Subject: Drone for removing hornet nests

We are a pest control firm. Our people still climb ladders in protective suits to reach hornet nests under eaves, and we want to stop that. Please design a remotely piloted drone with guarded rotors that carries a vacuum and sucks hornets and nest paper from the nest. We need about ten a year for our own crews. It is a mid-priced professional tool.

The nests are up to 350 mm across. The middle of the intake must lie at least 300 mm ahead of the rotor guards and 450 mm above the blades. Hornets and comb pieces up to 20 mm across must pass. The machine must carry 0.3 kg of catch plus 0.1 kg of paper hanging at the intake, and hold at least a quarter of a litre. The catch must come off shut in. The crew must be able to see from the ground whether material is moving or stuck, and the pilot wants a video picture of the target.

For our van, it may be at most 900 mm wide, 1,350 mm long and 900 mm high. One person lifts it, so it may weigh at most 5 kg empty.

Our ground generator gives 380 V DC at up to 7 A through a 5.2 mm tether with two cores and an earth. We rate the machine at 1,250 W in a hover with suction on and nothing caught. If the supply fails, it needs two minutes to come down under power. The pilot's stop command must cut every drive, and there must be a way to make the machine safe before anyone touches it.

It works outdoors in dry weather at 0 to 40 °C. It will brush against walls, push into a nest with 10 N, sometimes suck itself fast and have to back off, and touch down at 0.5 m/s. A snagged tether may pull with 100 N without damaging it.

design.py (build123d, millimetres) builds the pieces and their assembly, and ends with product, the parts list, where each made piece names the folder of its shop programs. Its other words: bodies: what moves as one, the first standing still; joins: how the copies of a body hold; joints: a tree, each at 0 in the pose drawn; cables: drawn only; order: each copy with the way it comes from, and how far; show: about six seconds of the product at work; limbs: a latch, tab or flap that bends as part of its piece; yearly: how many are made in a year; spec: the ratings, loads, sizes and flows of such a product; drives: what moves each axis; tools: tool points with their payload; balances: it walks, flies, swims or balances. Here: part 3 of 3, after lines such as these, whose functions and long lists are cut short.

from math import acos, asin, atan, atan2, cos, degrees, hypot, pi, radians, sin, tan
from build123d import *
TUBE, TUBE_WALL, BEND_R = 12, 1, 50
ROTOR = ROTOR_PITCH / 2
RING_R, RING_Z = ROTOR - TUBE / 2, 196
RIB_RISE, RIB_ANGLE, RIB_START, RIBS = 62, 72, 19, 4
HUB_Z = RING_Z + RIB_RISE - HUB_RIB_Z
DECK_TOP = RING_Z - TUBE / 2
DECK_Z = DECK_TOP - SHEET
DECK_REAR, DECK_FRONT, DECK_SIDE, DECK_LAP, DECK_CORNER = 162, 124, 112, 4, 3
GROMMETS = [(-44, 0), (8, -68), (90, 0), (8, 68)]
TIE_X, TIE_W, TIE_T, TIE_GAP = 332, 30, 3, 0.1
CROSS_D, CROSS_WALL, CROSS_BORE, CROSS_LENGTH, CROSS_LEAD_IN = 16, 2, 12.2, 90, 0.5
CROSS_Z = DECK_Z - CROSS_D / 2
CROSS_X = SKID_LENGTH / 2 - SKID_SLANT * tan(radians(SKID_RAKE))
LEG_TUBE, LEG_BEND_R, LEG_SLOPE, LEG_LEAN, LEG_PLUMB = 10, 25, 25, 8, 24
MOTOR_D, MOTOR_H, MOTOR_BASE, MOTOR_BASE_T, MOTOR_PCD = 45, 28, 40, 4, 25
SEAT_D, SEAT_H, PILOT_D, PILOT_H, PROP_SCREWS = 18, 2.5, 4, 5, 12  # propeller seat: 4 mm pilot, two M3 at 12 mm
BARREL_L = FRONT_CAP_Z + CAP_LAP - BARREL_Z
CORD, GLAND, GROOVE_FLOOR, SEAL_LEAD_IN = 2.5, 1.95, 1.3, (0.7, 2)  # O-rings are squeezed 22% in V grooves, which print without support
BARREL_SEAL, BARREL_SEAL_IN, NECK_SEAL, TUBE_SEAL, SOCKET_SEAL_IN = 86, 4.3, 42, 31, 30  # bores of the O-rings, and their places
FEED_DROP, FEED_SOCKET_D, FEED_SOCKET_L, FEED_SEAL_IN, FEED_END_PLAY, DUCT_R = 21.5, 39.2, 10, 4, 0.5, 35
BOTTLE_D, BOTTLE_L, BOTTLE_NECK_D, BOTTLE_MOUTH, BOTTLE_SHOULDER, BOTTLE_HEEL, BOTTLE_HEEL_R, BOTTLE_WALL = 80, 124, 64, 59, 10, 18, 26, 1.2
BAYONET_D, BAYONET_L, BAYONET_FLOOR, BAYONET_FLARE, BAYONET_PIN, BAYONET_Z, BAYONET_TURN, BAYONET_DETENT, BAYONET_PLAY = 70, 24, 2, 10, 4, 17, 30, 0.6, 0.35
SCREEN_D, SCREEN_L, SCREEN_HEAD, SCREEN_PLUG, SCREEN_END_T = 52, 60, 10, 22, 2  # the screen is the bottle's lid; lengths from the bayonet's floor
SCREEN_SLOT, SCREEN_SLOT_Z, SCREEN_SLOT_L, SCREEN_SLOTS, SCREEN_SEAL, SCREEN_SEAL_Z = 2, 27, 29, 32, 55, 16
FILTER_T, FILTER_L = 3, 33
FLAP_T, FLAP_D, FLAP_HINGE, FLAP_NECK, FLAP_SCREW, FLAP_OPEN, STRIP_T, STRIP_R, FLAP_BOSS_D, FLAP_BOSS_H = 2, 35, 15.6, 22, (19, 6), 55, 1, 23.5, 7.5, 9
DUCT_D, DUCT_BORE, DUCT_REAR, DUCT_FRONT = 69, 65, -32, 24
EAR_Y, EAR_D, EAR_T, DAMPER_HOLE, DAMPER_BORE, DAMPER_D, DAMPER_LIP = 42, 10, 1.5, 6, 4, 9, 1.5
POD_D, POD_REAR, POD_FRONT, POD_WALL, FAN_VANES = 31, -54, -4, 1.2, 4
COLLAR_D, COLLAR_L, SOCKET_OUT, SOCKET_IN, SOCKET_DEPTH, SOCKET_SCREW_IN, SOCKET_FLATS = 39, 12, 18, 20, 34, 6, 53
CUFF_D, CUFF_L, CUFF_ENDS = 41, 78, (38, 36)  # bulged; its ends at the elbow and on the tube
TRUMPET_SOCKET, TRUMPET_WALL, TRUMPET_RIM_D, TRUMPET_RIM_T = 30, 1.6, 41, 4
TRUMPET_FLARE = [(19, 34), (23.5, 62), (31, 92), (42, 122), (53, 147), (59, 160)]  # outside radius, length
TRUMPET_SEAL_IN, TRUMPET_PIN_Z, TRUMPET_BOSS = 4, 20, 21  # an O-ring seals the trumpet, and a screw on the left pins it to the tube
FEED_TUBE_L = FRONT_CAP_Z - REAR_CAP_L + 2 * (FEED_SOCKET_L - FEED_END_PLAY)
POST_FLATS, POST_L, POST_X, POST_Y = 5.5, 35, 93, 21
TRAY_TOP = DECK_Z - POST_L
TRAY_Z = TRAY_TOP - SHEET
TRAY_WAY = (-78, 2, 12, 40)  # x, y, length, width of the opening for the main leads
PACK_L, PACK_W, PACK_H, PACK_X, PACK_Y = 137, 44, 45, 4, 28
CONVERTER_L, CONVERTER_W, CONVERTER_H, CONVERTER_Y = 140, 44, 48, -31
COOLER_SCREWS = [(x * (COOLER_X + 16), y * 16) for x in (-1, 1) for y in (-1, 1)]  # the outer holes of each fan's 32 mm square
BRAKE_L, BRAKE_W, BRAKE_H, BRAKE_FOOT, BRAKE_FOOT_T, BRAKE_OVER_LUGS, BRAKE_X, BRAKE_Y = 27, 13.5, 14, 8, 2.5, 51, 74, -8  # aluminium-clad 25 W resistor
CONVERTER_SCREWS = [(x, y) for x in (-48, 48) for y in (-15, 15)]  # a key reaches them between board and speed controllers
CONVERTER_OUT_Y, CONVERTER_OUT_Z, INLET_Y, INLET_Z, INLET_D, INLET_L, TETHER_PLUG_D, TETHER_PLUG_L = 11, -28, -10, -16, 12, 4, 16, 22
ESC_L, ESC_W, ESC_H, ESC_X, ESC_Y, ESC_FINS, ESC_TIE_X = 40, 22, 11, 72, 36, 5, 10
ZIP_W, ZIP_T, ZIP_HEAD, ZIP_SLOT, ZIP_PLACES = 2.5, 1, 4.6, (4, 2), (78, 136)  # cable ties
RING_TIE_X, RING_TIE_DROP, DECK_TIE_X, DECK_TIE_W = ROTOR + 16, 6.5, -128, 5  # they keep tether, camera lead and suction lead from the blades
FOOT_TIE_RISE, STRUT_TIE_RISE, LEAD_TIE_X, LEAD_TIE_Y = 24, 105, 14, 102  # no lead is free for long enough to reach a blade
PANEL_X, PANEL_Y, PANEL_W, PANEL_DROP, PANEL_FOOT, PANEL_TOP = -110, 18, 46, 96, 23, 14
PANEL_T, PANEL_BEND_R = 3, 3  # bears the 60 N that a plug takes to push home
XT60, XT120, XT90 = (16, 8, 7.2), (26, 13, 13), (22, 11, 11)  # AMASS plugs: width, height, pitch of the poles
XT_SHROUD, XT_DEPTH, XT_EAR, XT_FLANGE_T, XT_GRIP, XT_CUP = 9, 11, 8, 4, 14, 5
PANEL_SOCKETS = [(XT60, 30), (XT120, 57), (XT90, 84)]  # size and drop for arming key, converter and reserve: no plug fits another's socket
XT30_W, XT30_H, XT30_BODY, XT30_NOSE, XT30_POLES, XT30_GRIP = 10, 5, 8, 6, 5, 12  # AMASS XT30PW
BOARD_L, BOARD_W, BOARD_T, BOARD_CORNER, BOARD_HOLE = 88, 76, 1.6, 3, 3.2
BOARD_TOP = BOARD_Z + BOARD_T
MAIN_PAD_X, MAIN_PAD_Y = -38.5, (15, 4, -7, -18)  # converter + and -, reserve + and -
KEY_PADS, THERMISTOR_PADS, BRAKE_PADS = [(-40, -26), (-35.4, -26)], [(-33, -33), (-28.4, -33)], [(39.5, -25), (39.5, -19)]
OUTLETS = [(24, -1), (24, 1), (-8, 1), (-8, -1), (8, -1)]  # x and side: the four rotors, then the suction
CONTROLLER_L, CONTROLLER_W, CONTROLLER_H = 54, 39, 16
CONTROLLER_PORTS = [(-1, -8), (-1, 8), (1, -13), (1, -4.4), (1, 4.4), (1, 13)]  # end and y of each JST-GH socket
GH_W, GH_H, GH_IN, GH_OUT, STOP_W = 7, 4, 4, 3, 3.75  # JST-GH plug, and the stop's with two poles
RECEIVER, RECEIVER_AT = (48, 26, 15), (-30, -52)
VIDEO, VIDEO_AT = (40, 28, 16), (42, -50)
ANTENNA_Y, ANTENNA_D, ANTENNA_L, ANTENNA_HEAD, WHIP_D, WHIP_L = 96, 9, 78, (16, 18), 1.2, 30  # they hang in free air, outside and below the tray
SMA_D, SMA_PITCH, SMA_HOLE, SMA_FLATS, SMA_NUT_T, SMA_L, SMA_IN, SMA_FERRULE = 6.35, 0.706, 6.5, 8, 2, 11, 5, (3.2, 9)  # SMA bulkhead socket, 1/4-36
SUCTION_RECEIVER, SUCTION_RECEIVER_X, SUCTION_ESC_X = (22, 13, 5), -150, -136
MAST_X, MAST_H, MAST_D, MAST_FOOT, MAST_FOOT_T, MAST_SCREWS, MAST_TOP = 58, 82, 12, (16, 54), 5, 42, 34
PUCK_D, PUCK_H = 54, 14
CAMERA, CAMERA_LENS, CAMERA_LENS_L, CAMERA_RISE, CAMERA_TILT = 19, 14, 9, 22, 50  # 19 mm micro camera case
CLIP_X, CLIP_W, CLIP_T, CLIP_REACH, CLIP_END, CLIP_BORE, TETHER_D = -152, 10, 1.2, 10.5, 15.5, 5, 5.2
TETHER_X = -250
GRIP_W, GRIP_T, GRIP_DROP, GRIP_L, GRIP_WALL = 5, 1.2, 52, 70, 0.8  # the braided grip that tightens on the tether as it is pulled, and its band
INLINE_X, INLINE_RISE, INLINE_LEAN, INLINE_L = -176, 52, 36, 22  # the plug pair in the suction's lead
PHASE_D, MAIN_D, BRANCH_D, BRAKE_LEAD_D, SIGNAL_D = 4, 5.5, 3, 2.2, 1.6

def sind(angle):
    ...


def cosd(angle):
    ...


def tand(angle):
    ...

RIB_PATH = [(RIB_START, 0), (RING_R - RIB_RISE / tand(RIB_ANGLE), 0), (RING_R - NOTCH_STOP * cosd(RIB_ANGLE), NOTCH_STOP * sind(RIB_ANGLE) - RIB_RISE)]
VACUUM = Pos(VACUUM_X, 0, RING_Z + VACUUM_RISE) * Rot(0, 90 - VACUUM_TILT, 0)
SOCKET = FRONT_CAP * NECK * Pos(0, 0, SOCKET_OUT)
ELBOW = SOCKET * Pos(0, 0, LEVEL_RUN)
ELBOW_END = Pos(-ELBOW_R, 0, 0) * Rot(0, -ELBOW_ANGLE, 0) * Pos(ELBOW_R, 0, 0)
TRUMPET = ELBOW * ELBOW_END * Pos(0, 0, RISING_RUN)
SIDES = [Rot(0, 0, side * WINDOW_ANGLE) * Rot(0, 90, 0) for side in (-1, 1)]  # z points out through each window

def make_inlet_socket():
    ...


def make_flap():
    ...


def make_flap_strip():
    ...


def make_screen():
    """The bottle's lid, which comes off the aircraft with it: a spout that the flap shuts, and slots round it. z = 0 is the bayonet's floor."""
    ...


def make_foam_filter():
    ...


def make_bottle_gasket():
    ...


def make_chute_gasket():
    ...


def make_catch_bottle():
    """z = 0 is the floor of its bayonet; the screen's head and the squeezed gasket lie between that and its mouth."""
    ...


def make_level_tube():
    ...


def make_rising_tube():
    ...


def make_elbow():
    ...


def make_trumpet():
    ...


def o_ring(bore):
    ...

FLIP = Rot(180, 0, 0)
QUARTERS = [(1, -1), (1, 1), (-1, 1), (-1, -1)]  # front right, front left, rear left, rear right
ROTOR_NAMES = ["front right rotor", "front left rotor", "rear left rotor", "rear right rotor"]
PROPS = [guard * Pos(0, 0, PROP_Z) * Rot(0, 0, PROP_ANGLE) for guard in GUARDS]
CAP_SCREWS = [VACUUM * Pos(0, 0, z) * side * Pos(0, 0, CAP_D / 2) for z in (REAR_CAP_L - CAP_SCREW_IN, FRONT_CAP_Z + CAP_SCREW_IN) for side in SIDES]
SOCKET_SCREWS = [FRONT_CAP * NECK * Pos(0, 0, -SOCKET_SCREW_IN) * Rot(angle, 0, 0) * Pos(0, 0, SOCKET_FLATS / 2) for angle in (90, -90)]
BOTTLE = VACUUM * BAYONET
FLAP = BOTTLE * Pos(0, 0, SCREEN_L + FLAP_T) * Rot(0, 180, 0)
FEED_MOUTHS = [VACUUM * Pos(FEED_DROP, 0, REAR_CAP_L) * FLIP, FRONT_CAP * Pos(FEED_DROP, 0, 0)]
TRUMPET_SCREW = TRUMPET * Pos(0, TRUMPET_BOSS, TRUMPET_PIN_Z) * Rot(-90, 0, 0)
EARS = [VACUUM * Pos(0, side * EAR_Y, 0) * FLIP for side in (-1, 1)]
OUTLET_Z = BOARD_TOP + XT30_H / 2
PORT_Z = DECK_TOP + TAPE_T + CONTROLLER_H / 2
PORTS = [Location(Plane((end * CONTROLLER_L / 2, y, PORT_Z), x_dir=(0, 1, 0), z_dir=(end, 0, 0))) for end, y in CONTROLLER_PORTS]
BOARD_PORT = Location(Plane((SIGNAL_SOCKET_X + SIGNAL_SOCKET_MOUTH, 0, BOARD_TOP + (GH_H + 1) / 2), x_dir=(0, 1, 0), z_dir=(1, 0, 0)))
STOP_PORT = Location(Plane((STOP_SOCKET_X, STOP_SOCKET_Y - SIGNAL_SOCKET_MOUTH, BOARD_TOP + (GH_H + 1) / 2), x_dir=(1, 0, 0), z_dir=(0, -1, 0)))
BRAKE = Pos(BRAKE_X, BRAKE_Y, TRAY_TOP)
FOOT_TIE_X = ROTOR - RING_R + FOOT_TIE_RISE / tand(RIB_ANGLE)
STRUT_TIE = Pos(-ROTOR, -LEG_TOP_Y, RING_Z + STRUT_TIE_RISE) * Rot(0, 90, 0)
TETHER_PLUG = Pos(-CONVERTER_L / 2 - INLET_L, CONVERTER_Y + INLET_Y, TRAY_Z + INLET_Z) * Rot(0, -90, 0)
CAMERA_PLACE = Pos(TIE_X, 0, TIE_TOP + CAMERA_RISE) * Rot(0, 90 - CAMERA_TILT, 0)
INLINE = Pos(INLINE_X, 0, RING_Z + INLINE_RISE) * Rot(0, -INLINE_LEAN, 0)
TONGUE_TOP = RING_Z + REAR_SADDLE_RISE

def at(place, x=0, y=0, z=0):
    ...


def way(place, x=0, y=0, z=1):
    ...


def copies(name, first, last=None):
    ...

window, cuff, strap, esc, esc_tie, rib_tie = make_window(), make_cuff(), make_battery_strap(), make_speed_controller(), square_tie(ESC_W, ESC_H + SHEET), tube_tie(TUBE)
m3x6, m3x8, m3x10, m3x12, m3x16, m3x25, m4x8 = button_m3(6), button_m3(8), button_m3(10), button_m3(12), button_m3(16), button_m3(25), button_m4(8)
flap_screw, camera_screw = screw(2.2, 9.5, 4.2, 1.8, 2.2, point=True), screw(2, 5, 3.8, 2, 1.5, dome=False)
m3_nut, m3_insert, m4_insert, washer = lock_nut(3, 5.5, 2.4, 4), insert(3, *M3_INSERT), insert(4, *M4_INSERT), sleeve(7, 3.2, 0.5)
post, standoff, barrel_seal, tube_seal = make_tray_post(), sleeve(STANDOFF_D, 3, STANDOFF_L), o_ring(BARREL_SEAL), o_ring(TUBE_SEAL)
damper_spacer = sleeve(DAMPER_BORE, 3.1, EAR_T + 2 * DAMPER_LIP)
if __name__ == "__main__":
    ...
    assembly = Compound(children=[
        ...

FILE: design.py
        *[ear * damper_spacer for ear in EARS],  # Damper spacer
        *[ear * Pos(0, 0, EAR_T + 2 * DAMPER_LIP) * washer for ear in EARS],  # Fan washer
        *[ear * Pos(0, 0, EAR_T + 2 * DAMPER_LIP + 0.5) * m3x10 for ear in EARS],  # Fan screw with nylon patch
        BOTTLE * make_bottle_gasket(),  # Bottle gasket-1
        BOTTLE * make_chute_gasket(),  # Chute gasket-1
        BOTTLE * make_catch_bottle(),  # Catch bottle-1
        BOTTLE * make_screen(),  # Screen-1
        BOTTLE * Pos(0, 0, SCREEN_SEAL_Z) * o_ring(SCREEN_SEAL),  # Screen O-ring-1
        BOTTLE * Pos(0, 0, SCREEN_SLOT_Z + (SCREEN_SLOT_L - FILTER_L) / 2) * make_foam_filter(),  # Foam filter-1
        FLAP * make_flap(),  # Flap-1
        FLAP * Pos(0, 0, -STRIP_T) * make_flap_strip(),  # Flap strip-1
        *[FLAP * Pos(-FLAP_SCREW[0], side * FLAP_SCREW[1], -STRIP_T) * FLIP * flap_screw for side in (-1, 1)],  # Flap screw

        SOCKET * make_inlet_socket(),  # Inlet socket-1
        SOCKET * Pos(0, 0, -SOCKET_SEAL_IN) * o_ring(NECK_SEAL),  # Neck O-ring-1
        *[place * tube_seal for place in (SOCKET * Pos(0, 0, -SOCKET_SEAL_IN), TRUMPET * Pos(0, 0, TRUMPET_SEAL_IN), *(mouth * Pos(0, 0, FEED_SEAL_IN) for mouth in FEED_MOUTHS))],  # Tube O-ring
        SOCKET * Pos(0, 0, -SOCKET_DEPTH) * make_level_tube(),  # Level tube-1
        ELBOW * make_elbow(),  # Elbow-1
        *[ELBOW * end * cuff for end in (FLIP, ELBOW_END)],  # Cuff
        TRUMPET * Pos(0, 0, TRUMPET_SOCKET) * FLIP * make_rising_tube(),  # Rising tube-1
        TRUMPET * make_trumpet(),  # Trumpet-1
        TRUMPET_SCREW * m3x6,  # Trumpet screw with nylon patch-1
    ])


# ---------------------------------------------------------------- product

UP, DOWN, FORE, AFT, LEFT, RIGHT = [0, 0, 1], [0, 0, -1], [1, 0, 0], [-1, 0, 0], [0, 1, 0], [0, -1, 0]
TUBING, PLATE = "aluminium 6061-T6", "aluminium 5052-H32"
MOTOR = "brushless outrunner motor 4012, 450 KV, 26 V, 30 A, two ball bearings"
FAN = "ducted mixed-flow suction fan 64 mm, 3.2 kPa at 1.4 m3/min, with brushless outrunner motor 2318, 1750 KV, 26 V, 300 W"
CONVERTER = "isolated DC-DC converter 380 V to 26 V, 2500 W, finned, with two cooling fans, input fuse, output diode and earthed case"
ANTENNA_SOCKET = "SMA bulkhead socket with nut and coaxial lead"


def made(folder, material, finish, **more):
    return {"folder": folder, "material": material, "finish": finish, **more}


def bought(name, material, finish, grams, **more):
    return {"bought": name, "material": material, "finish": finish, "grams": grams, **more}


def tapped(d, pitch, start, end):
    return {"male": False, "d": d, "pitch": pitch, "from": list(start), "to": list(end)}


def put(names, source=None, travel=40, **more):
    return {"put": [names] if isinstance(names, str) else names, **({"from": source, "travel": travel} if source else {}), **more}


def lead(d, finish, *points):
    return {"d": d, "finish": finish, "through": [["frame", list(point), list(heading)] for point, heading in points]}


PIECES = {
    "Guard ring": made("guard_ring", TUBING, "white paint"),
    "Guard rib": made("guard_rib", TUBING, "white paint"),
    "Motor hub": made("motor_hub", TUBING, "white paint"),
    "Deck": made("deck", PLATE, "white paint"),
    "Front tie": made("front_tie", PLATE, "white paint"),
    "Cross tube": made("cross_tube", TUBING, "white paint"),
    "Skid": made("skid", TUBING, "white paint"),
    "Tether anchor": made("tether_anchor", TUBING, "white paint"),
    "Left front strut": made("left_front_strut", "aluminium 6061-T4", "white paint"),
    "Right front strut": made("right_front_strut", "aluminium 6061-T4", "white paint"),
    "Rear strut": made("rear_strut", "aluminium 6061-T4", "white paint"),
    "Front saddle": made("front_saddle", PLATE, "white paint"),
    "Rear saddle": made("rear_saddle", PLATE, "white paint"),
    "Clamp disc": made("clamp_disc", PLATE, "aluminium"),
    "Tray": made("tray", PLATE, "aluminium"),
    "Plug panel": made("plug_panel", PLATE, "black anodised"),
    "Power board": made("power_board", "FR4", "black plastic"),
    "Battery shoe": made("battery_shoe", "ASA", "dark grey plastic"),
    "Damping pad": made("damping_pad", "foam", "black foam"),
    "Mast": made("mast", "ASA", "white plastic"),
    "Camera bracket": made("camera_bracket", "ASA", "dark grey plastic"),
    "Rear cap": made("rear_cap", "ASA", "white plastic"),
    "Barrel": made("barrel", "ASA", "white plastic"),
    "Window": made("window", "PC", "clear"),
    "Front cap": made("front_cap", "ASA", "white plastic"),
    "Screen": made("screen", "ASA", "#46584f plastic"),
    "Foam filter": made("foam_filter", "foam", "dark grey foam"),  # open cells; the gaskets and the pad have closed ones
    "Feed tube": made("feed_tube", "PVC", "clear"),
    "Fan gasket": made("fan_gasket", "foam", "black foam"),
    "Bottle gasket": made("bottle_gasket", "foam", "black foam"),
    "Chute gasket": made("chute_gasket", "foam", "black foam"),
    "Catch bottle": made("catch_bottle", "ASA", "white plastic"),
    "Inlet socket": made("inlet_socket", "ASA", "white plastic"),
    "Flap": made("flap", "silicone", "#b5482f rubber"),
    "Flap strip": made("flap_strip", PLATE, "aluminium"),
    "Level tube": made("level_tube", "PVC", "#cfcfd2 plastic"),
    "Elbow": made("elbow", "ASA", "#2440c8 plastic"),
    "Cuff": made("cuff", "ASA", "#86efbc plastic"),
    "Rising tube": made("rising_tube", "PVC", "#a3a0a5 plastic"),
    "Trumpet": made("trumpet", "ASA", "#e6e6da plastic"),

    "Motor base": bought(MOTOR, "aluminium 7075", "aluminium", 22, threads=[tapped(3, 0.5, (MOTOR_PCD / 2 * cosd(a), MOTOR_PCD / 2 * sind(a), 0), (MOTOR_PCD / 2 * cosd(a), MOTOR_PCD / 2 * sind(a), MOTOR_BASE_T)) for a in (0, 90, 180, 270)]),
    "Motor windings": bought(MOTOR, "copper on silicon steel", "copper", 62),
    "Motor bell": bought(MOTOR, "aluminium and steel", "aluminium", 54, threads=[tapped(3, 0.5, (x, 0, MOTOR_H), (x, 0, MOTOR_H - SEAT_H - 2)) for x in (-PROP_SCREWS / 2, PROP_SCREWS / 2)]),
    "Propeller CCW": bought("carbon propeller 13 x 4.4, anticlockwise", "carbon fibre", "#55595e plastic", 16),
    "Propeller CW": bought("carbon propeller 13 x 4.4, clockwise", "carbon fibre", "#55595e plastic", 16),
    "Fan duct": bought(FAN, "PA6-GF30", "black plastic", 56),
    "Fan windings": bought(FAN, "copper on silicon steel", "copper", 42),
    "Fan bell": bought(FAN, "aluminium and steel", "#e8894a paint", 38),
    "Fan impeller": bought(FAN, "PA6-GF30", "black plastic", 18),
    "Speed controller": bought("brushless speed controller 40 A, 6S to 8S, sensorless, with 5 V output", "aluminium", "grey anodised", 24),
    "Converter": bought(CONVERTER, "aluminium", "black anodised", 500, threads=[
        *(tapped(3, 0.5, (x, y, 0), (x, y, -6)) for x, y in CONVERTER_SCREWS), *(tapped(3, 0.5, (x, y, -CONVERTER_H), (x, y, 8 - CONVERTER_H)) for x, y in COOLER_SCREWS)]),
    "Converter fan": bought(CONVERTER, "PBT-GF30", "black plastic", 34),
    "Brake resistor": bought("aluminium-clad wirewound resistor 0.39 ohm, 25 W, 600 J in a pulse", "aluminium", "#c8a548 paint", 14),
    "Cable grip": bought("braided aramid cable grip with a webbing eye, for 4 to 6 mm cable, 1000 N", "aramid webbing", "#aab4b4 fabric", 3, flexible=True),
    "Tether plug": bought("push-pull plug, 2 poles and leading earth, 500 V 8 A", "pa66", "black plastic", 9),
    "Reserve battery": bought("lithium polymer battery 6S 22.2 V 3.3 Ah 35C, with protection, 100 A fuse and thermistor", "lithium polymer", "#23262d plastic", 490),
    "Battery strap": bought("hook-and-loop battery strap 16 x 250", "nylon webbing", "black fabric", 4, flexible=True),
    **{f"{kind} socket": bought(f"{kind} panel socket, {rating}", "pa66", "#f2b632 plastic", grams, threads=[tapped(3, 0.5, (x, 0, 0), (x, 0, -XT_FLANGE_T)) for x in (-(size[0] + XT_EAR) / 2, (size[0] + XT_EAR) / 2)])
       for kind, size, rating, grams in (("XT60", XT60, "60 A", 5), ("XT120", XT120, "120 A", 14), ("XT90", XT90, "90 A, with two signal pins", 9))},
    "XT120 plug": bought("XT120 plug, 120 A", "pa66", "#f2b632 plastic", 12),
    "XT90 plug": bought("XT90 plug, 90 A, with two signal pins", "pa66", "#f2b632 plastic", 8),
    "Arming key": bought("XT60 plug with a wire loop, arming switch", "pa66", "#f08a2c plastic", 5),
    "XT30 socket": bought("XT30PW board socket, 30 A", "pa66", "#f2b632 plastic", 1.2),
    "XT30 plug": bought("XT30 plug, 30 A", "pa66", "#f2b632 plastic", 1),
    "Inline connector": bought("latching plug and socket LCB30, 30 A", "pa66", "#efe3c4 plastic", 4),
    "Signal socket": bought("JST-GH board socket, 8 poles", "pa66", "#efe9d8 plastic", 0.3),
    "Signal plug": bought("JST-GH plug", "pa66", "#efe9d8 plastic", 0.2),
    "Stop socket": bought("JST-GH board socket, 2 poles", "pa66", "#efe9d8 plastic", 0.2),
    "Stop plug": bought("JST-GH plug, 2 poles", "pa66", "#efe9d8 plastic", 0.1),
    "Flight controller": bought("flight controller with gyros, accelerometers and barometer, 5 V", "ABS", "dark grey plastic", 39),
    "Flight receiver": bought("radio receiver 2.4 GHz with telemetry and a switched output, 5 V", "ABS", "white plastic", 16),
    "Suction receiver": bought("radio receiver 2.4 GHz with wire antenna, PWM, 5 V", "ABS", "dark grey plastic", 3),
    "Video transmitter": bought("video transmitter 5.7 GHz, 5 V", "aluminium", "grey anodised", 24),
    "Antenna socket": bought(ANTENNA_SOCKET, "brass", "brass", 3, threads=[{**tapped(SMA_D, SMA_PITCH, (0, 0, 0), (0, 0, -SMA_L)), "male": True}]),
    "Antenna nut": bought(ANTENNA_SOCKET, "brass", "brass", 0.4, threads=[tapped(SMA_D, SMA_PITCH, (0, 0, 0), (0, 0, SMA_NUT_T))]),
    **{name: bought(kind, "ABS", "dark grey plastic", 8, threads=[tapped(SMA_D, SMA_PITCH, (0, 0, 0), (0, 0, SMA_IN))])
       for name, kind in (("Control antenna", "dipole antenna 2.4 GHz, SMA"), ("Video antenna", "circularly polarised antenna 5.7 GHz, SMA"))},
    "Compass puck": bought("GNSS receiver with compass, 5 V", "ABS", "#8fd8c0 plastic", 32),
    "Camera": bought("micro camera 19 mm, 720p, 5 V", "ABS", "black plastic", 9, threads=[tapped(2, 0.4, (0, side * CAMERA / 2, 0), (0, side * (CAMERA / 2 - 4), 0)) for side in (-1, 1)]),
    "Tray post": bought("aluminium hexagon spacer M3 x 35, threaded, 5.5 across flats", "aluminium", "aluminium", 2, threads=[tapped(3, 0.5, (0, 0, 0), (0, 0, POST_L))]),
    "Tether clip": bought("nylon P-clip 5 mm, 10 wide, M4, black", "pa6", "black plastic", 0.6, flexible=True),
    "Grommet": bought("rubber grommet for a 16 mm hole, 16 x 12, 1.5 mm panel", "rubber", "black rubber", 1.38, flexible=True),
    "Edge trim": bought("rubber U edge trim for 1.5 mm sheet, 95 long", "rubber", "black rubber", 0.9),
    "Fan damper": bought("rubber grommet for a 6 mm hole, 6 x 4, 1.5 mm panel", "rubber", "black rubber", 0.2, flexible=True),
    "Damper spacer": bought("brass spacer sleeve 4 x 3.1 x 4.5", "brass", "brass", 0.2),
    **{f"{name} cable tie": bought("cable tie 2.5 x 140, UV-stabilised nylon, 80 N", "pa66", "natural white nylon", 0.3, flexible=True)
       for name in ("Rib", "Strut", "Controller", "Saddle", "Deck", "Rear", "Front", "Receiver", "Transmitter")},
    **{name: {"bought": size} for name, size in {
        "Motor screw with thread lock": "ISO7380 M3x6", "Disc screw with thread lock": "ISO7380 M3x12", "Post screw with thread lock": "ISO7380 M3x8",
        "Board screw with thread lock": "ISO7380 M3x6", "Converter screw with thread lock": "ISO7380 M3x6", "Panel screw with nylon patch": "ISO7380 M3x6", "Foot screw": "ISO7380 M3x12",
        "Fan screw with nylon patch": "ISO7380 M3x10", "Nozzle screw with nylon patch": "ISO7380 M3x12", "Saddle screw with nylon patch": "ISO7380 M4x8", "Clip screw": "ISO7380 M4x10", "Camera screw with nylon patch": "ISO4762 M2x5",
        "Shell screw with nylon patch": "ISO7380 M3x8", "Flap screw": "TAPPING 2.2x9.5", "Lock nut": "ISO10511 M3", "Clip nut": "ISO10511 M4", "Fan washer": "ISO7089 M3",
        "Skid screw": "ISO7380 M3x25", "Skid nut": "ISO10511 M3", "Resistor screw": "ISO7380 M3x10", "Resistor nut": "ISO10511 M3", "Trumpet screw with nylon patch": "ISO7380 M3x6",
        "Cooler screw with nylon patch": "ISO7380 M3x16",
        "Saddle insert": "INSERT M4x6", "Fan insert": "INSERT M3x4", "Shell insert": "INSERT M3x4", "Board standoff": "STANDOFF M3x8",
        **{name: f"ORING {bore}x{CORD}" for name, bore in (("Barrel O-ring", BARREL_SEAL), ("Neck O-ring", NECK_SEAL), ("Tube O-ring", TUBE_SEAL), ("Screen O-ring", SCREEN_SEAL))}}.items()},
}

ROTOR_PROPS = ["Propeller CCW-1", "Propeller CW-1", "Propeller CCW-2", "Propeller CW-2"]
STRUT_RIBS = {"Left front strut-1": "Guard rib-8", "Right front strut-1": "Guard rib-2", "Rear strut-1": "Guard rib-12", "Rear strut-2": "Guard rib-14"}
LEAD_RIBS = ["Guard rib-3", "Guard rib-7", "Guard rib-9", "Guard rib-13"]

JOINS = [
    *([f"Guard rib-{RIBS * g + k + 1}", f"{other}-{g + 1}", "weld"] for g in range(4) for k in range(RIBS) for other in ("Motor hub", "Guard ring")),
    *([name, "Deck-1", "weld"] for name in copies("Guard ring", 1, 4) + copies("Cross tube", 1, 2)),
    *([f"Guard ring-{g + 1}", f"Guard ring-{(g + 1) % 4 + 1}", "weld"] for g in range(4)),
    *(["Front tie-1", name, "weld"] for name in copies("Guard ring", 1, 2)),
    *(["Tether anchor-1", name, "weld"] for name in copies("Guard ring", 3, 4)), ["Cable grip-1", "Tether anchor-1", "tie"],
    *([strut, rib, "weld"] for strut, rib in STRUT_RIBS.items()),
    *([strut, "Rear saddle-1" if strut.startswith("Rear") else "Front saddle-1", "weld"] for strut in STRUT_RIBS),
    *([f"Rib cable tie-{k}", LEAD_RIBS[g], "tie"] for g in range(4) for k in (2 * g + 1, 2 * g + 2, g + 9)), ["Strut cable tie-1", "Rear strut-2", "tie"],
    *([tie, ring, "tie"] for tie, first in (("Front cable tie-1", 1), ("Rear cable tie-1", 3)) for ring in copies("Guard ring", first, first + 1)),
    *([name, "Deck-1", "tie"] for name in copies("Deck cable tie", 1, 5)), ["Receiver cable tie-1", "Flight receiver-1", "tie"], ["Transmitter cable tie-1", "Video transmitter-1", "tie"],
    *([name, "Tray-1", "press"] for name in copies("Board standoff", 1, 4)),
    *([name, "Power board-1", "solder"] for name in copies("XT30 socket", 1, 5) + ["Signal socket-1", "Stop socket-1"]),
    *([f"XT30 plug-{k}", f"XT30 socket-{k}", "press"] for k in range(1, 6)),
    ["Arming key-1", "XT60 socket-1", "press"], ["XT120 plug-1", "XT120 socket-1", "press"], ["XT90 plug-1", "XT90 socket-1", "press"], ["Tether plug-1", "Converter-1", "press"],
    *([name, "Flight controller-1", "press"] for name in copies("Signal plug", 1, 6)), ["Signal plug-7", "Signal socket-1", "press"], ["Stop plug-1", "Stop socket-1", "press"],
    *([name, "Tray-1", "glue"] for name in copies("Speed controller", 1, 4) + ["Battery shoe-1"]),
    *([f"Controller cable tie-{k}", f"Speed controller-{k}", "tie"] for k in range(1, 5)),
    ["Speed controller-5", "Rear saddle-1", "glue"], ["Saddle cable tie-1", "Speed controller-5", "tie"], ["Suction receiver-1", "Rear saddle-1", "glue"],
    *([strap, "Reserve battery-1", "tie"] for strap in copies("Battery strap", 1, 2)),
    ["Fan gasket-1", "Fan duct-1", "glue"], ["Bottle gasket-1", "Rear cap-1", "glue"], ["Chute gasket-1", "Rear cap-1", "glue"],
    *([name, "Deck-1", "glue"] for name in ("Damping pad-1", "Flight receiver-1", "Video transmitter-1")),
    ["Flight controller-1", "Damping pad-1", "glue"], ["Compass puck-1", "Mast-1", "glue"],
    *([name, "Barrel-1", "glue"] for name in copies("Window", 1, 2)),  # solvent cement
    *([name, "Rear cap-1", "press"] for name in copies("Saddle insert", 1, 2) + copies("Fan insert", 1, 2)),
    *([name, "Front cap-1", "press"] for name in copies("Saddle insert", 3, 4)),
    *([f"Shell insert-{k}", "Barrel-1" if k <= 4 else "Inlet socket-1", "press"] for k in range(1, 7)), ["Shell insert-7", "Trumpet-1", "press"],
    ["Catch bottle-1", "Rear cap-1", "snap"],  # a bayonet, whose gaskets press the pins into their detents
    ["Screen-1", "Screen O-ring-1", "press"], ["Screen O-ring-1", "Catch bottle-1", "press"],  # the squeezed ring keeps the lid in the bottle until a hand pulls it out
    ["Foam filter-1", "Screen-1", "press"],  # stretched over it
    ["Cuff-1", "Level tube-1", "glue"], ["Cuff-1", "Elbow-1", "glue"], ["Cuff-2", "Elbow-1", "glue"], ["Cuff-2", "Rising tube-1", "glue"],  # epoxy
]

AXIS, BACK = way(VACUUM), way(VACUUM, z=-1)
ORDER = [
    *({"group": f"guard {g + 1}", "steps": [
        put(f"Motor hub-{g + 1}"),
        *(put(f"Guard rib-{RIBS * g + k + 1}", side, 20) for k, side in enumerate((FORE, LEFT, AFT, RIGHT))),
        put(f"Guard ring-{g + 1}", DOWN)]} for g in range(4)),
    put("Deck-1"),
    *(put(f"@guard {g + 1}", UP, 100) for g in range(4)),
    put("Front tie-1", UP),
    put(copies("Cross tube", 1, 2), DOWN),
    put("Tether anchor-1", AFT),
    put("Left front strut-1", [-1, 0, 1]), put("Right front strut-1", [-1, 0, 1]), put(copies("Rear strut", 1, 2), UP),
    put(["Front saddle-1", "Rear saddle-1"], UP),  # the weldment is coated here as one, with its screw seats masked
    put("Skid-1", LEFT, CROSS_LENGTH), put("Skid-2", RIGHT, CROSS_LENGTH), put(copies("Skid screw", 1, 4), UP), put(copies("Skid nut", 1, 4), DOWN),

    *(put([f"Motor base-{k}", f"Motor windings-{k}", f"Motor bell-{k}"], DOWN, 80) for k in range(1, 5)),
    put(copies("Motor screw with thread lock", 1, 16), UP),
    put(copies("Grommet", 1, 4), UP),
    put("Tether clip-1", DOWN), put("Clip screw-1", UP), put("Clip nut-1", DOWN),
    put("Damping pad-1", UP), put("Flight controller-1", UP),
    put(copies("Signal plug", 1, 2), path=[[-10, 0, 0], [0, 0, 100]]), put(copies("Signal plug", 3, 6), path=[[10, 0, 0], [0, 0, 100]]),
    put("Mast-1", UP, 100), put("Camera bracket-1", UP), put(copies("Foot screw", 1, 4), UP, 100), put(copies("Lock nut", 1, 4), DOWN),
    put("Compass puck-1", UP), put("Camera-1", UP), put("Camera screw with nylon patch-1", RIGHT, 10), put("Camera screw with nylon patch-2", LEFT, 10),
    put(["Flight receiver-1", "Video transmitter-1", "Suction receiver-1"], DOWN, 20),
    put(["Receiver cable tie-1", "Transmitter cable tie-1"], in_place="tied"),
    put(copies("Antenna socket", 1, 2), UP), put(copies("Antenna nut", 1, 2), DOWN),
    put("Speed controller-5", UP), put("Saddle cable tie-1", in_place="tied"),

    {"group": "board", "steps": [put("Power board-1"), put(copies("XT30 socket", 1, 5) + ["Signal socket-1", "Stop socket-1"], UP)]},
    {"group": "panel", "steps": [put("Plug panel-1"), put(["XT60 socket-1", "XT120 socket-1", "XT90 socket-1"], FORE), put(copies("Panel screw with nylon patch", 1, 6), AFT)]},
    {"group": "tray", "steps": [
        put("Tray-1"), put(copies("Board standoff", 1, 4), DOWN), put("Edge trim-1", UP),  # a strip, pressed on round the edge
        put(copies("Tray post", 1, 4), UP), put("@panel", DOWN),
        put([f"Post screw with thread lock-{k}" for k in (2, 4, 6, 8)], DOWN, 12),
        put("Brake resistor-1", UP), put(copies("Resistor screw", 1, 2), UP), put(copies("Resistor nut", 1, 2), DOWN),
        put(["Converter-1", "Converter fan-1"], DOWN), put(copies("Cooler screw with nylon patch", 1, 4), DOWN), put(copies("Converter screw with thread lock", 1, 4), UP),
        put("Battery shoe-1", DOWN), put("Reserve battery-1", DOWN, 60), put(copies("Battery strap", 1, 2), in_place="tied"),
        put("@board", UP), put(copies("Board screw with thread lock", 1, 4), UP),
        put(copies("Speed controller", 1, 4), UP), put(copies("Controller cable tie", 1, 4), in_place="tied"),
        *(put(f"XT30 plug-{k + 1}", [0, side, 0], 20) for k, (_, side) in enumerate(OUTLETS)), put("Signal plug-7", FORE, 10), put("Stop plug-1", RIGHT, 10)]},
    put("@tray", DOWN, 200),
    put([f"Post screw with thread lock-{k}" for k in (1, 3, 5, 7)], UP),
    put(["XT120 plug-1", "XT90 plug-1"], AFT), put("Tether plug-1", AFT), put(["Control antenna-1", "Video antenna-1"], DOWN, 20),
    put(copies("Rib cable tie", 1, 12) + copies("Deck cable tie", 1, 5) + ["Strut cable tie-1", "Rear cable tie-1", "Front cable tie-1"], in_place="tied"),  # once the leads are laid
    put("Cable grip-1", in_place="tied"),

    {"group": "inlet", "steps": [
        put("Inlet socket-1"), *(put(f"Shell insert-{k + 5}", way(place), 15) for k, place in enumerate(SOCKET_SCREWS)),
        put("Neck O-ring-1", way(SOCKET, z=-1), 15), put("Tube O-ring-1", way(SOCKET))]},
    {"group": "lid", "steps": [put("Screen-1"), put("Screen O-ring-1", way(BOTTLE), 50), put("Foam filter-1", way(BOTTLE)),
                               put("Flap-1", way(BOTTLE)), put("Flap strip-1", way(BOTTLE)), put(copies("Flap screw", 1, 2), way(BOTTLE))]},
    {"group": "bottle", "steps": [put("Catch bottle-1"), put("@lid", way(BOTTLE, z=-1), SCREEN_L)]},
    {"group": "rear end", "steps": [put("Rear cap-1"), put("Tube O-ring-3", AXIS, 15)]},
    {"group": "front end", "steps": [put("Front cap-1"), put("Tube O-ring-4", BACK, 15)]},
    {"group": "fan", "steps": [put(["Fan duct-1", "Fan windings-1", "Fan bell-1", "Fan impeller-1"]), put(copies("Fan damper", 1, 2), BACK), put(copies("Damper spacer", 1, 2), BACK),
                               put("Fan gasket-1", AXIS)]},
    {"group": "nozzle", "steps": [put("Elbow-1"), put("Cuff-1", way(SOCKET, z=-1)), put("Cuff-2", way(TRUMPET)), put("Level tube-1", way(SOCKET, z=-1), CUFF_L), put("Rising tube-1", way(TRUMPET), CUFF_L)]},
    {"group": "vacuum", "steps": [
        put("Barrel-1"), *(put(f"Shell insert-{k + 1}", way(place), 15) for k, place in enumerate(CAP_SCREWS)),
        *(put(f"Window-{k + 1}", path=[way(VACUUM * side, z=-20), way(VACUUM, z=BARREL_L)]) for k, side in enumerate(SIDES)),
        put("Barrel O-ring-1", BACK, 10), put("Barrel O-ring-2", AXIS, 10),
        put("@rear end", BACK), put("Feed tube-1", AXIS, FEED_TUBE_L), put("@front end", AXIS),
        *(put(f"Shell screw with nylon patch-{k + 1}", way(place), 15) for k, place in enumerate(CAP_SCREWS)),
        put(copies("Saddle insert", 1, 4), DOWN), put(copies("Fan insert", 1, 2), BACK),
        put("@fan", BACK, 120), put(copies("Fan washer", 1, 2), BACK), put(copies("Fan screw with nylon patch", 1, 2), BACK)]},
    put("@vacuum", UP, 100), put(copies("Saddle screw with nylon patch", 1, 2), path=[[0, 0, -45], [-250, 0, 0]]), put(copies("Saddle screw with nylon patch", 3, 4), DOWN, 60),
    put("Inline connector-1", AFT, 20),
    put(["Bottle gasket-1", "Chute gasket-1"], way(BOTTLE)),
    put("@bottle", way(BOTTLE), 30, turn={"at": at(BOTTLE), "axis": way(BOTTLE), "angle": BAYONET_TURN}),
    put("@inlet", way(SOCKET)), put("@nozzle", way(SOCKET), 50),
    *(put(f"Nozzle screw with nylon patch-{k + 1}", way(place), 15) for k, place in enumerate(SOCKET_SCREWS)),
    {"group": "tip", "steps": [put("Trumpet-1"), put("Shell insert-7", LEFT, 15), put("Tube O-ring-2", way(TRUMPET, z=-1), 15)]},
    put("@tip", way(TRUMPET), 50), put("Trumpet screw with nylon patch-1", LEFT, 15),

    put(ROTOR_PROPS, DOWN, 250), put(copies("Clamp disc", 1, 4), DOWN), put(copies("Disc screw with thread lock", 1, 8), DOWN),
    put("Arming key-1", AFT),
]

# Rails
#   380 V DC, 7 A      ground generator with earth-fault trip -> tether (plus, minus, earth) -> tether plug -> fuse in the converter.
#                      The earth core ends on the converter's case, which is bolted to the bare tray
#   26 V, 96 A         converter -> XT120 socket -> power board; 50 A in a hover with the suction on, 94 A with every drive at full throttle.
#                      26 V lies above a full 6S pack's 25.2, so the reserve (fuse in the pack, XT90 socket, ideal diode on the board)
#                      gives current only when the converter fails or is at its limit; it is charged on the ground
#   drives' bus        behind both supplies lie the board's two main switches, in series. They are on only while the arming key's loop (2 mA) is in and the stop is not given.
#                      Each has its own driver. Before arming, the board closes each alone, and keeps both open if this bus comes alive.
#                      Above 29 V the board puts the brake resistor across the bus, which takes the 74 A and 70 J that braking rotors give back
#   5 V, 1.5 A         step-down converter ahead of the main switches -> flight controller -> receiver, compass puck, video transmitter, camera.
#                      An electrolytic ahead of the main switches damps the leads, so that the reserve can be plugged in live
# Loads and signals
#   stop               the stop button on the pilot's handset -> switched output of the flight receiver -> stop socket -> both main switches. It cuts all five drives
#                      from converter and reserve alike, without the flight controller. The generator's stop button sends the same command as it cuts the 380 V;
#                      after an earth-fault trip or a parted tether the reserve carries the aircraft down
#   rotor motors 1-4   20.5 A each at full throttle, 26 A in the phases while speeding up: XT30 outlets 1-4 -> speed controllers 1-4 -> three phases over the inner rib;
#                      throttle from the flight controller
#   fan motor          12 A, 17 A in the phases while speeding up: 20 A fuse -> XT30 outlet 5 -> inline connector -> speed controller 5 -> three phases;
#                      throttle and 5 V from and to the suction receiver
#   cooling fans       fed inside the converter, and run whenever it does
#   sensors            the bus's current and voltage, the reserve's own voltage, and its thermistor (signal pins of the XT90) -> signal socket -> flight controller,
#                      which does not arm on a flat, hot or missing reserve; no motor has a brake or an encoder
RED, BLACK, ORANGE, WHITE = "#d8281e rubber", "black rubber", "#f0781e rubber", "white rubber"
PLUG_X = PANEL_X + PANEL_T - XT_SHROUD - XT_GRIP - XT_CUP
CUP_X = PANEL_X + PANEL_T + XT_FLANGE_T + XT_CUP
KEY_POLES, CONVERTER_POLES, RESERVE_POLES = ((PANEL_Y + size[2] / 2, PANEL_Y - size[2] / 2) for size, _ in PANEL_SOCKETS)
KEY_Z, CONVERTER_Z, RESERVE_Z = (TRAY_Z - drop for _, drop in PANEL_SOCKETS)
OUTLET_END = BOARD_W / 2 + XT30_GRIP
ESC_SIDE, ESC_Z = ESC_Y + ESC_W / 2, TRAY_TOP + 4
PORT_X = CONTROLLER_L / 2 + GH_OUT
CLIP_Z, RING_TIE_Z = DECK_Z - CLIP_T - CLIP_BORE / 2, RING_Z - RING_TIE_DROP


def motor_lead(sx, sy):
    """From the motor's base over the inner rib to its foot, down between two rings, and under the deck to its speed controller."""
    beside = (TUBE + PHASE_D) / 2 + 0.1
    over, knee = RING_Z + RIB_RISE + beside, RIB_PATH[1][0] - BEND_R * tand(RIB_ANGLE / 2)
    half, bend, start = RIB_ANGLE / 2, BEND_R + 0.85 * beside, MOTOR_BASE / 2 * cosd(45)
    points = [((ROTOR - start, ROTOR - start, HUB_Z - 2.2), (-1, -1, 0)), ((ROTOR - 26, ROTOR - 23, HUB_Z - 1.5), (-1, -0.5, 0.15)), ((ROTOR - 50, ROTOR - 14, HUB_Z + 12), (-1, 0.55, 0.55)),
              ((ROTOR - ZIP_PLACES[0] + 3, ROTOR, over), AFT), ((ROTOR - knee, ROTOR, over), AFT),
              ((ROTOR - knee - bend * sind(half), ROTOR - 0.75 * beside, RING_Z + RIB_RISE - BEND_R + bend * cosd(half)), (-cosd(half), -0.2, -sind(half))),
              ((FOOT_TIE_X, ROTOR - beside, RING_Z + FOOT_TIE_RISE), (-cosd(RIB_ANGLE), 0, -sind(RIB_ANGLE))), ((6, ROTOR - 24, RING_Z + 9), (-0.2, -1, -0.15)),
              ((3, DECK_SIDE + 32, RING_Z - 2), (0, -1, -0.65)), ((LEAD_TIE_X, LEAD_TIE_Y, DECK_Z - PHASE_D / 2), RIGHT),
              ((ESC_X - 22, LEAD_TIE_Y - 18, DECK_Z - 20), (1, -0.4, -0.5)), ((ESC_X + 2, ESC_SIDE, ESC_Z), RIGHT)]
    return lead(PHASE_D, WHITE, *(((sx * x, sy * y, z), (sx * u, sy * v, w)) for (x, y, z), (u, v, w) in points))


def branch_leads(k):
    """Plus and minus from an outlet round to a rotor's speed controller."""
    (sx, side), outlet = QUARTERS[k], OUTLETS[k][0]
    for finish, nest in ((RED, -sx * side), (BLACK, sx * side)):
        a, b = outlet - sx * nest * XT30_POLES / 2, sx * (ESC_X - 12 + nest * XT30_POLES / 2)
        yield lead(BRANCH_D, finish, ((a, side * OUTLET_END, OUTLET_Z), (0, side, 0)), (((a + b) / 2, side * (OUTLET_END + 13 + nest * 2.5), OUTLET_Z - 3), (sx, 0, -0.2)), ((b, side * ESC_SIDE, ESC_Z), (0, -side, 0)))


def throttle_lead(sx, sy):
    """From the flight controller down through a grommet to the front end of a speed controller."""
    port, hole = (CONTROLLER_PORTS[1][1], GROMMETS[0][0]) if sx < 0 else (CONTROLLER_PORTS[4][1], GROMMETS[2][0])
    run, end = [((MAST_X, 11 + sy, PORT_Z), FORE)] if sx > 0 else [], sx * ESC_X + ESC_L / 2
    return lead(SIGNAL_D, ORANGE, ((sx * PORT_X, port + sy, PORT_Z), (sx, 0, 0)), *run, ((hole + 2, 2.5 * sy, DECK_TOP), DOWN), ((hole + 2, 3 * sy, DECK_Z - 3), (0, 0.3 * sy, -1)),
                ((end + 8, sy * POST_Y, DECK_Z - 9), (0, sy, -0.3)), ((end + 6, sy * (ESC_Y + 5), ESC_Z + 8), (-0.1, 0.2 * sy, -1)), ((end, sy * (ESC_Y + 6), ESC_Z + 1), AFT))


def main_lead(k):
    """From a pole of the converter's or the reserve's socket up through the tray to its pad on the power board: 6 mm2."""
    y, z, pad = (*CONVERTER_POLES, *RESERVE_POLES)[k], (CONVERTER_Z, RESERVE_Z)[k // 2], MAIN_PAD_Y[k]
    x, through = TRAY_WAY[0], TRAY_WAY[1] + 15 - 6.5 * k
    return lead(MAIN_D, BLACK if k % 2 else RED, ((CUP_X, y, z), FORE), ((x + 7.5 * (k // 2) - 1, (y + through) / 2, z + 22 + 6 * (k // 2)), (0, (through - y) / (TRAY_Z - z), 1)),
                ((x, through, TRAY_TOP), UP), ((MAIN_PAD_X - 20, (through + pad) / 2, TRAY_TOP + 22), (1, (pad - through) / 30, 0)), ((MAIN_PAD_X, pad, BOARD_TOP), (0.5, 0, -1)))


def panel_cord(finish, z, through, pads):
    """Two thin cores from the middle of a socket up through the tray to a pair of pads."""
    (x, y), way_x = pads[0], TRAY_WAY[0]
    return lead(SIGNAL_D, finish, ((CUP_X - XT_CUP, PANEL_Y, z), FORE), ((CUP_X + 8, PANEL_Y - 4, z + 8), (0, -1, 1)), ((way_x - 6, through, TRAY_Z - 12), (0.3, -0.3, 1)), ((way_x, through, TRAY_TOP + 2), UP),
                ((x - 12, y + 4, BOARD_TOP + 9), (1, -0.4, 0)), (((x + pads[1][0]) / 2, y, BOARD_TOP), (0.5, 0, -1)))


def coaxial_lead(side, *points):
    """From a radio up through a grommet, and down into its antenna's socket."""
    x, y = GROMMETS[3][0], side * (GROMMETS[3][1] + 3.5)
    return lead(SIGNAL_D, BLACK, *points, ((x, y, DECK_TOP), UP), ((x / 2, (y + side * ANTENNA_Y) / 2, DECK_TOP + SMA_FERRULE[1] + 11), (-0.3, side, 0.15)), ((0, side * ANTENNA_Y, DECK_TOP + SMA_FERRULE[1]), DOWN))


CABLES = [
    lead(TETHER_D, "#aab4b4 rubber", (at(TETHER_PLUG, z=TETHER_PLUG_L), AFT), ((CLIP_X + 31, -28, DECK_Z - 29), (-0.5, 0.45, 0.9)), ((CLIP_X + CLIP_W / 2, -CLIP_REACH, CLIP_Z), AFT), ((CLIP_X - CLIP_W, -CLIP_REACH, CLIP_Z), AFT),
         ((-ROTOR + 6, -1.5, RING_TIE_Z - 2.5), (-1, 0.2, 0.1)), ((-RING_TIE_X, 0, RING_TIE_Z), AFT), ((TETHER_X + 6, 0, RING_TIE_Z - 14), (-0.6, 0, -1)),
         ((TETHER_X, 0, RING_Z - GRIP_DROP), DOWN), ((TETHER_X, 0, TETHER_D), DOWN)),
    *(lead(MAIN_D, finish, ((-CONVERTER_L / 2, CONVERTER_Y + CONVERTER_OUT_Y, TRAY_Z + CONVERTER_OUT_Z + 4 * nest), AFT), ((PLUG_X, CONVERTER_Y + CONVERTER_OUT_Y - 9 - 2 * nest, CONVERTER_Z + 10 + 5 * nest), (-1, 0, -0.4)),
           ((PLUG_X - 24 - 5 * nest, (y + CONVERTER_Y + CONVERTER_OUT_Y - 9 - 2 * nest) / 2, CONVERTER_Z + 2 + 2 * nest), LEFT), ((PLUG_X, y, CONVERTER_Z), FORE)) for finish, y, nest in zip((RED, BLACK), CONVERTER_POLES, (1, -1))),
    *(lead(MAIN_D, finish, ((PACK_X - PACK_L / 2, PACK_Y + 14 - 3.5 * nest, TRAY_Z - 34), (-1, 0.35, -0.2)), ((PLUG_X, PANEL_Y + PANEL_W + 4 - 3.5 * nest, RESERVE_Z + 8), (-1, 0, -0.5)),
           ((PLUG_X - 25 + 4 * nest, (y + PANEL_Y + PANEL_W + 4 - 3.5 * nest) / 2, RESERVE_Z), RIGHT), ((PLUG_X, y, RESERVE_Z), FORE)) for finish, y, nest in zip((RED, BLACK), RESERVE_POLES, (1, -1))),
    lead(SIGNAL_D, WHITE, ((PACK_X - PACK_L / 2, PACK_Y + 14, TRAY_Z - 43), (-1, 0.25, -0.2)), ((PANEL_X, PANEL_Y + PANEL_W / 2 + 5, RESERVE_Z - 2), (-1, 0.1, -0.6)),
         ((PLUG_X - 9, PANEL_Y + 10, RESERVE_Z - 12), RIGHT), ((PLUG_X + XT_CUP, PANEL_Y, RESERVE_Z - 2), (1, 0, 0.3))),  # the pack's thermistor
    lead(BRANCH_D, RED, ((PLUG_X, KEY_POLES[0], KEY_Z), (-1, 0.5, 0)), ((PLUG_X - 20, PANEL_Y + 13, KEY_Z), AFT), ((PLUG_X - 33, PANEL_Y, KEY_Z), RIGHT), ((PLUG_X - 20, PANEL_Y - 13, KEY_Z), FORE), ((PLUG_X, KEY_POLES[1], KEY_Z), (1, 0.5, 0))),  # the arming key's loop
    *(main_lead(k) for k in range(4)),
    panel_cord(RED, KEY_Z, TRAY_WAY[1] - 11, KEY_PADS), panel_cord(WHITE, RESERVE_Z, TRAY_WAY[1] - 15, THERMISTOR_PADS),
    lead(BRAKE_LEAD_D, BLACK, ((*BRAKE_PADS[1], BOARD_TOP), UP), ((BRAKE_PADS[1][0] + 5.5, BRAKE_Y - 5.5, BOARD_TOP + 10), (1, 1, 0)), (at(BRAKE, x=2 - BRAKE_OVER_LUGS / 2, z=BRAKE_H / 2), DOWN)),
    lead(BRAKE_LEAD_D, RED, ((*BRAKE_PADS[0], BOARD_TOP), UP), ((BRAKE_X - 16, BRAKE_Y - 14, BOARD_TOP + 15), FORE), ((BRAKE_X + 12, BRAKE_Y - 7, BOARD_TOP + 14), (1, 0.5, -0.2)), (at(BRAKE, x=BRAKE_OVER_LUGS / 2 - 2, z=BRAKE_H / 2), DOWN)),
    lead(SIGNAL_D, RED, (at(STOP_PORT, z=GH_OUT), RIGHT), ((RECEIVER_AT[0] - 2, RECEIVER_AT[1], DECK_Z - RECEIVER[2]), UP)),  # the stop
    coaxial_lead(-1, ((RECEIVER_AT[0] + RECEIVER[0] / 2, RECEIVER_AT[1] - 10, DECK_Z - 12), (1, -0.4, 0))),
    coaxial_lead(1, ((VIDEO_AT[0] - 14, VIDEO_AT[1] + VIDEO[1] / 2, DECK_Z - 7), LEFT), ((GROMMETS[3][0], GROMMETS[3][1] - 10, DECK_Z - 10), LEFT)),
    *(cable for k in range(4) for cable in branch_leads(k)),
    *(motor_lead(*quarter) for quarter in QUARTERS),
    *(throttle_lead(*quarter) for quarter in QUARTERS),
    lead(PHASE_D, "#b9a9b8 rubber", ((OUTLETS[4][0], -OUTLET_END, OUTLET_Z), RIGHT), ((*GROMMETS[1], DECK_Z - 3), UP), ((*GROMMETS[1], DECK_TOP + 3), UP), ((-20, -52, RING_Z + 14), (-1, 0.6, 0)), ((DECK_TIE_X + 8, 0, DECK_TOP + PHASE_D / 2), AFT),
         ((DECK_TIE_X - 3, 0, DECK_TOP + PHASE_D / 2), AFT),
         (at(INLINE, z=-INLINE_L / 2), way(INLINE))),
    lead(PHASE_D, "#b9a9b8 rubber", (at(INLINE, z=INLINE_L / 2), way(INLINE)), (at(STRUT_TIE, z=(LEG_TUBE + PHASE_D) / 2), UP), ((-183, -25, TONGUE_TOP - 4.5), (1, -0.8, 0.15)),
         ((-158, -32, TONGUE_TOP + 2), (1, 0.2, 0.3)), ((SUCTION_ESC_X - 8, -ESC_W / 2, TONGUE_TOP + 4), LEFT)),  # to the fan's controller
    lead(PHASE_D, BLACK, ((SUCTION_ESC_X - 8, ESC_W / 2, TONGUE_TOP + 4), LEFT), ((-170, 40, TONGUE_TOP + 14), (-1, 0.4, 0.4)), (at(VACUUM, x=18, y=46, z=DUCT_REAR + 4), way(VACUUM, x=-0.7, z=-1)),
         (at(VACUUM, y=POD_D / 2, z=(POD_REAR + DUCT_REAR) / 2), RIGHT)),  # the fan's phases
    lead(SIGNAL_D, ORANGE, ((SUCTION_RECEIVER_X, SUCTION_RECEIVER[1] / 2, TONGUE_TOP - 4.5), LEFT), ((SUCTION_RECEIVER_X + 5, 20, TONGUE_TOP), (1, 0, 1)), ((SUCTION_ESC_X + 2, ESC_W / 2, TONGUE_TOP + 4), RIGHT)),
    lead(BRANCH_D, RED, (at(BOARD_PORT, z=GH_OUT), FORE), ((BRAKE_X - 8, 7, DECK_Z - 17), (1, 0, 0.3)), ((GROMMETS[2][0] - 3, 0, DECK_Z - 3), UP), ((GROMMETS[2][0] - 3, 0, DECK_TOP + 1), UP), ((MAST_X, -11, PORT_Z), AFT), (at(PORTS[3], z=GH_OUT), AFT)),  # 5 V and the sensors
    lead(SIGNAL_D, BLACK, (at(PORTS[0], z=GH_OUT), AFT), ((GROMMETS[0][0] - 3, 0, DECK_TOP), DOWN), ((GROMMETS[0][0] - 3, -1, DECK_Z - 3), DOWN), ((RECEIVER_AT[0] - 20, RECEIVER_AT[1] + RECEIVER[1] / 2, DECK_Z - 6), RIGHT)),  # receiver
    lead(SIGNAL_D, BLACK, (at(PORTS[5], z=GH_OUT), FORE), ((MAST_X - 10, 6, PORT_Z + 20), UP), ((MAST_X - 12, 6, DECK_TOP + MAST_H - 24), (-0.3, 0, 1)), ((MAST_X - PUCK_D / 2 + 5, 6, DECK_TOP + MAST_H), UP)),  # compass puck
    lead(SIGNAL_D, RED, (at(PORTS[2], z=GH_OUT), FORE), ((MAST_X, -15, PORT_Z), FORE), ((GROMMETS[2][0] - 2, -4.5, DECK_TOP), DOWN), ((GROMMETS[2][0] - 2, -5.5, DECK_Z - 4), (-0.2, -0.3, -1)),
         ((VIDEO_AT[0] + VIDEO[0] / 2, VIDEO_AT[1] + 8, DECK_Z - 5), AFT)),  # 5 V to the video transmitter
    lead(SIGNAL_D, BLACK, (at(CAMERA_PLACE, z=-CAMERA / 2), way(CAMERA_PLACE, z=-1)), ((TIE_X - 40, 0, RING_TIE_Z), AFT), ((RING_TIE_X, 0, RING_TIE_Z), AFT), ((ROTOR - 20, 0, RING_TIE_Z - 2), (-1, 0, -0.1)),
         ((CROSS_X, -24, CROSS_Z - CROSS_D / 2 - 4), (-1, -0.8, 0)), ((VIDEO_AT[0] + VIDEO[0] / 2, VIDEO_AT[1], DECK_Z - 5), AFT)),  # camera
]

product = {
    "name": "Hornet nest vacuum drone",
    "yearly": 10,
    "pieces": PIECES,
    "bodies": {
        "frame": [],
        **{name: [f"Motor bell-{k + 1}", ROTOR_PROPS[k], f"Clamp disc-{k + 1}", *copies("Disc screw with thread lock", 2 * k + 1, 2 * k + 2)] for k, name in enumerate(ROTOR_NAMES)},
        "impeller": ["Fan bell-1", "Fan impeller-1"],
    },
    "joins": JOINS,
    "joints": [
        *({"name": name, "type": "hinge", "on": "frame", "moves": name, "at": at(PROPS[k]), "axis": DOWN if k % 2 else UP} for k, name in enumerate(ROTOR_NAMES)),
        {"name": "suction", "type": "hinge", "on": "frame", "moves": "impeller", "at": at(VACUUM), "axis": BACK},
    ],
    "limbs": [{"name": "flap", "of": "Flap-1", "box": [[-FLAP_HINGE + 0.5, -FLAP_D, -1], [FLAP_D, FLAP_D, FLAP_T + 1]], "at": at(FLAP, x=-FLAP_HINGE + 0.5), "axis": LEFT, "range": [0, FLAP_OPEN]}],
    "drives": [
        *({"joint": name, "by": [f"Motor windings-{k + 1}", f"Motor bell-{k + 1}"], "rated": 0.4, "peak": 0.55, "speed": 10000 * 6, "brake": False} for k, name in enumerate(ROTOR_NAMES)),
        {"joint": "suction", "by": ["Fan windings-1", "Fan bell-1"], "rated": 0.055, "peak": 0.09, "speed": 36000 * 6, "brake": False},
    ],
    "tools": [{"on": "Trumpet-1", "at": at(TRUMPET, z=TRUMPET_FLARE[-1][1]), "payload_kg": 0.1},  # nest paper in the mouth
              {"on": "Catch bottle-1", "at": at(BOTTLE, z=BOTTLE_L / 2), "payload_kg": 0.3}],  # the catch
    "balances": True,
    "cables": CABLES,
    "order": ORDER,
    "show": [
        {"move": {name: 720 for name in ROTOR_NAMES}, "seconds": 1.5},
        {"move": {**{name: 1800 for name in ROTOR_NAMES}, "suction": 1080, "flap": FLAP_OPEN}, "seconds": 1, "steady": True},
        {"move": {**{name: 4500 for name in ROTOR_NAMES}, "suction": 5400}, "seconds": 2.5, "steady": True},
        {"move": {**{name: 5400 for name in ROTOR_NAMES}, "suction": 5760, "flap": 0}, "seconds": 1},
    ],
    "spec": {
        "size": [None, 800, None],
        "grams": 4300,
        "volts": 380, "watts": 1250, "use": "outdoor", "celsius": [0, 40],  # direct current at the tether, in a hover with the suction on; dry weather only
        "loads": [{"on": "Trumpet-1", "newtons": 10, "way": AFT, "at": at(TRUMPET, z=TRUMPET_FLARE[-1][1])},  # pushing into the nest
                  {"on": "Trumpet-1", "newtons": 31, "way": way(TRUMPET), "at": at(TRUMPET, z=TRUMPET_FLARE[-1][1])},  # backing off with the mouth sucked fast
                  {"on": "Tether anchor-1", "newtons": 100, "way": DOWN},  # a snagged tether
                  *({"on": name, "newtons": 200, "way": DOWN} for name in copies("Cross tube", 1, 2)),  # touching down at 0.5 m/s
                  *({"on": name, "newtons": 24, "way": UP} for name in copies("Motor hub", 1, 4))],  # full thrust, at 10000 rpm
        # The fan draws about 1.4 m3 a minute, 33 m/s in the tube; the 0.03 bar lie below the outside air
        "flows": [{"of": "air", "bar": 0.03, "in": at(TRUMPET, z=TRUMPET_FLARE[-2][1]), "out": at(VACUUM, x=-(POD_D + DUCT_BORE) / 4, z=DUCT_REAR + 4), "open": {"flap": FLAP_OPEN}, "shut": {"flap": 0}}],
    },
}
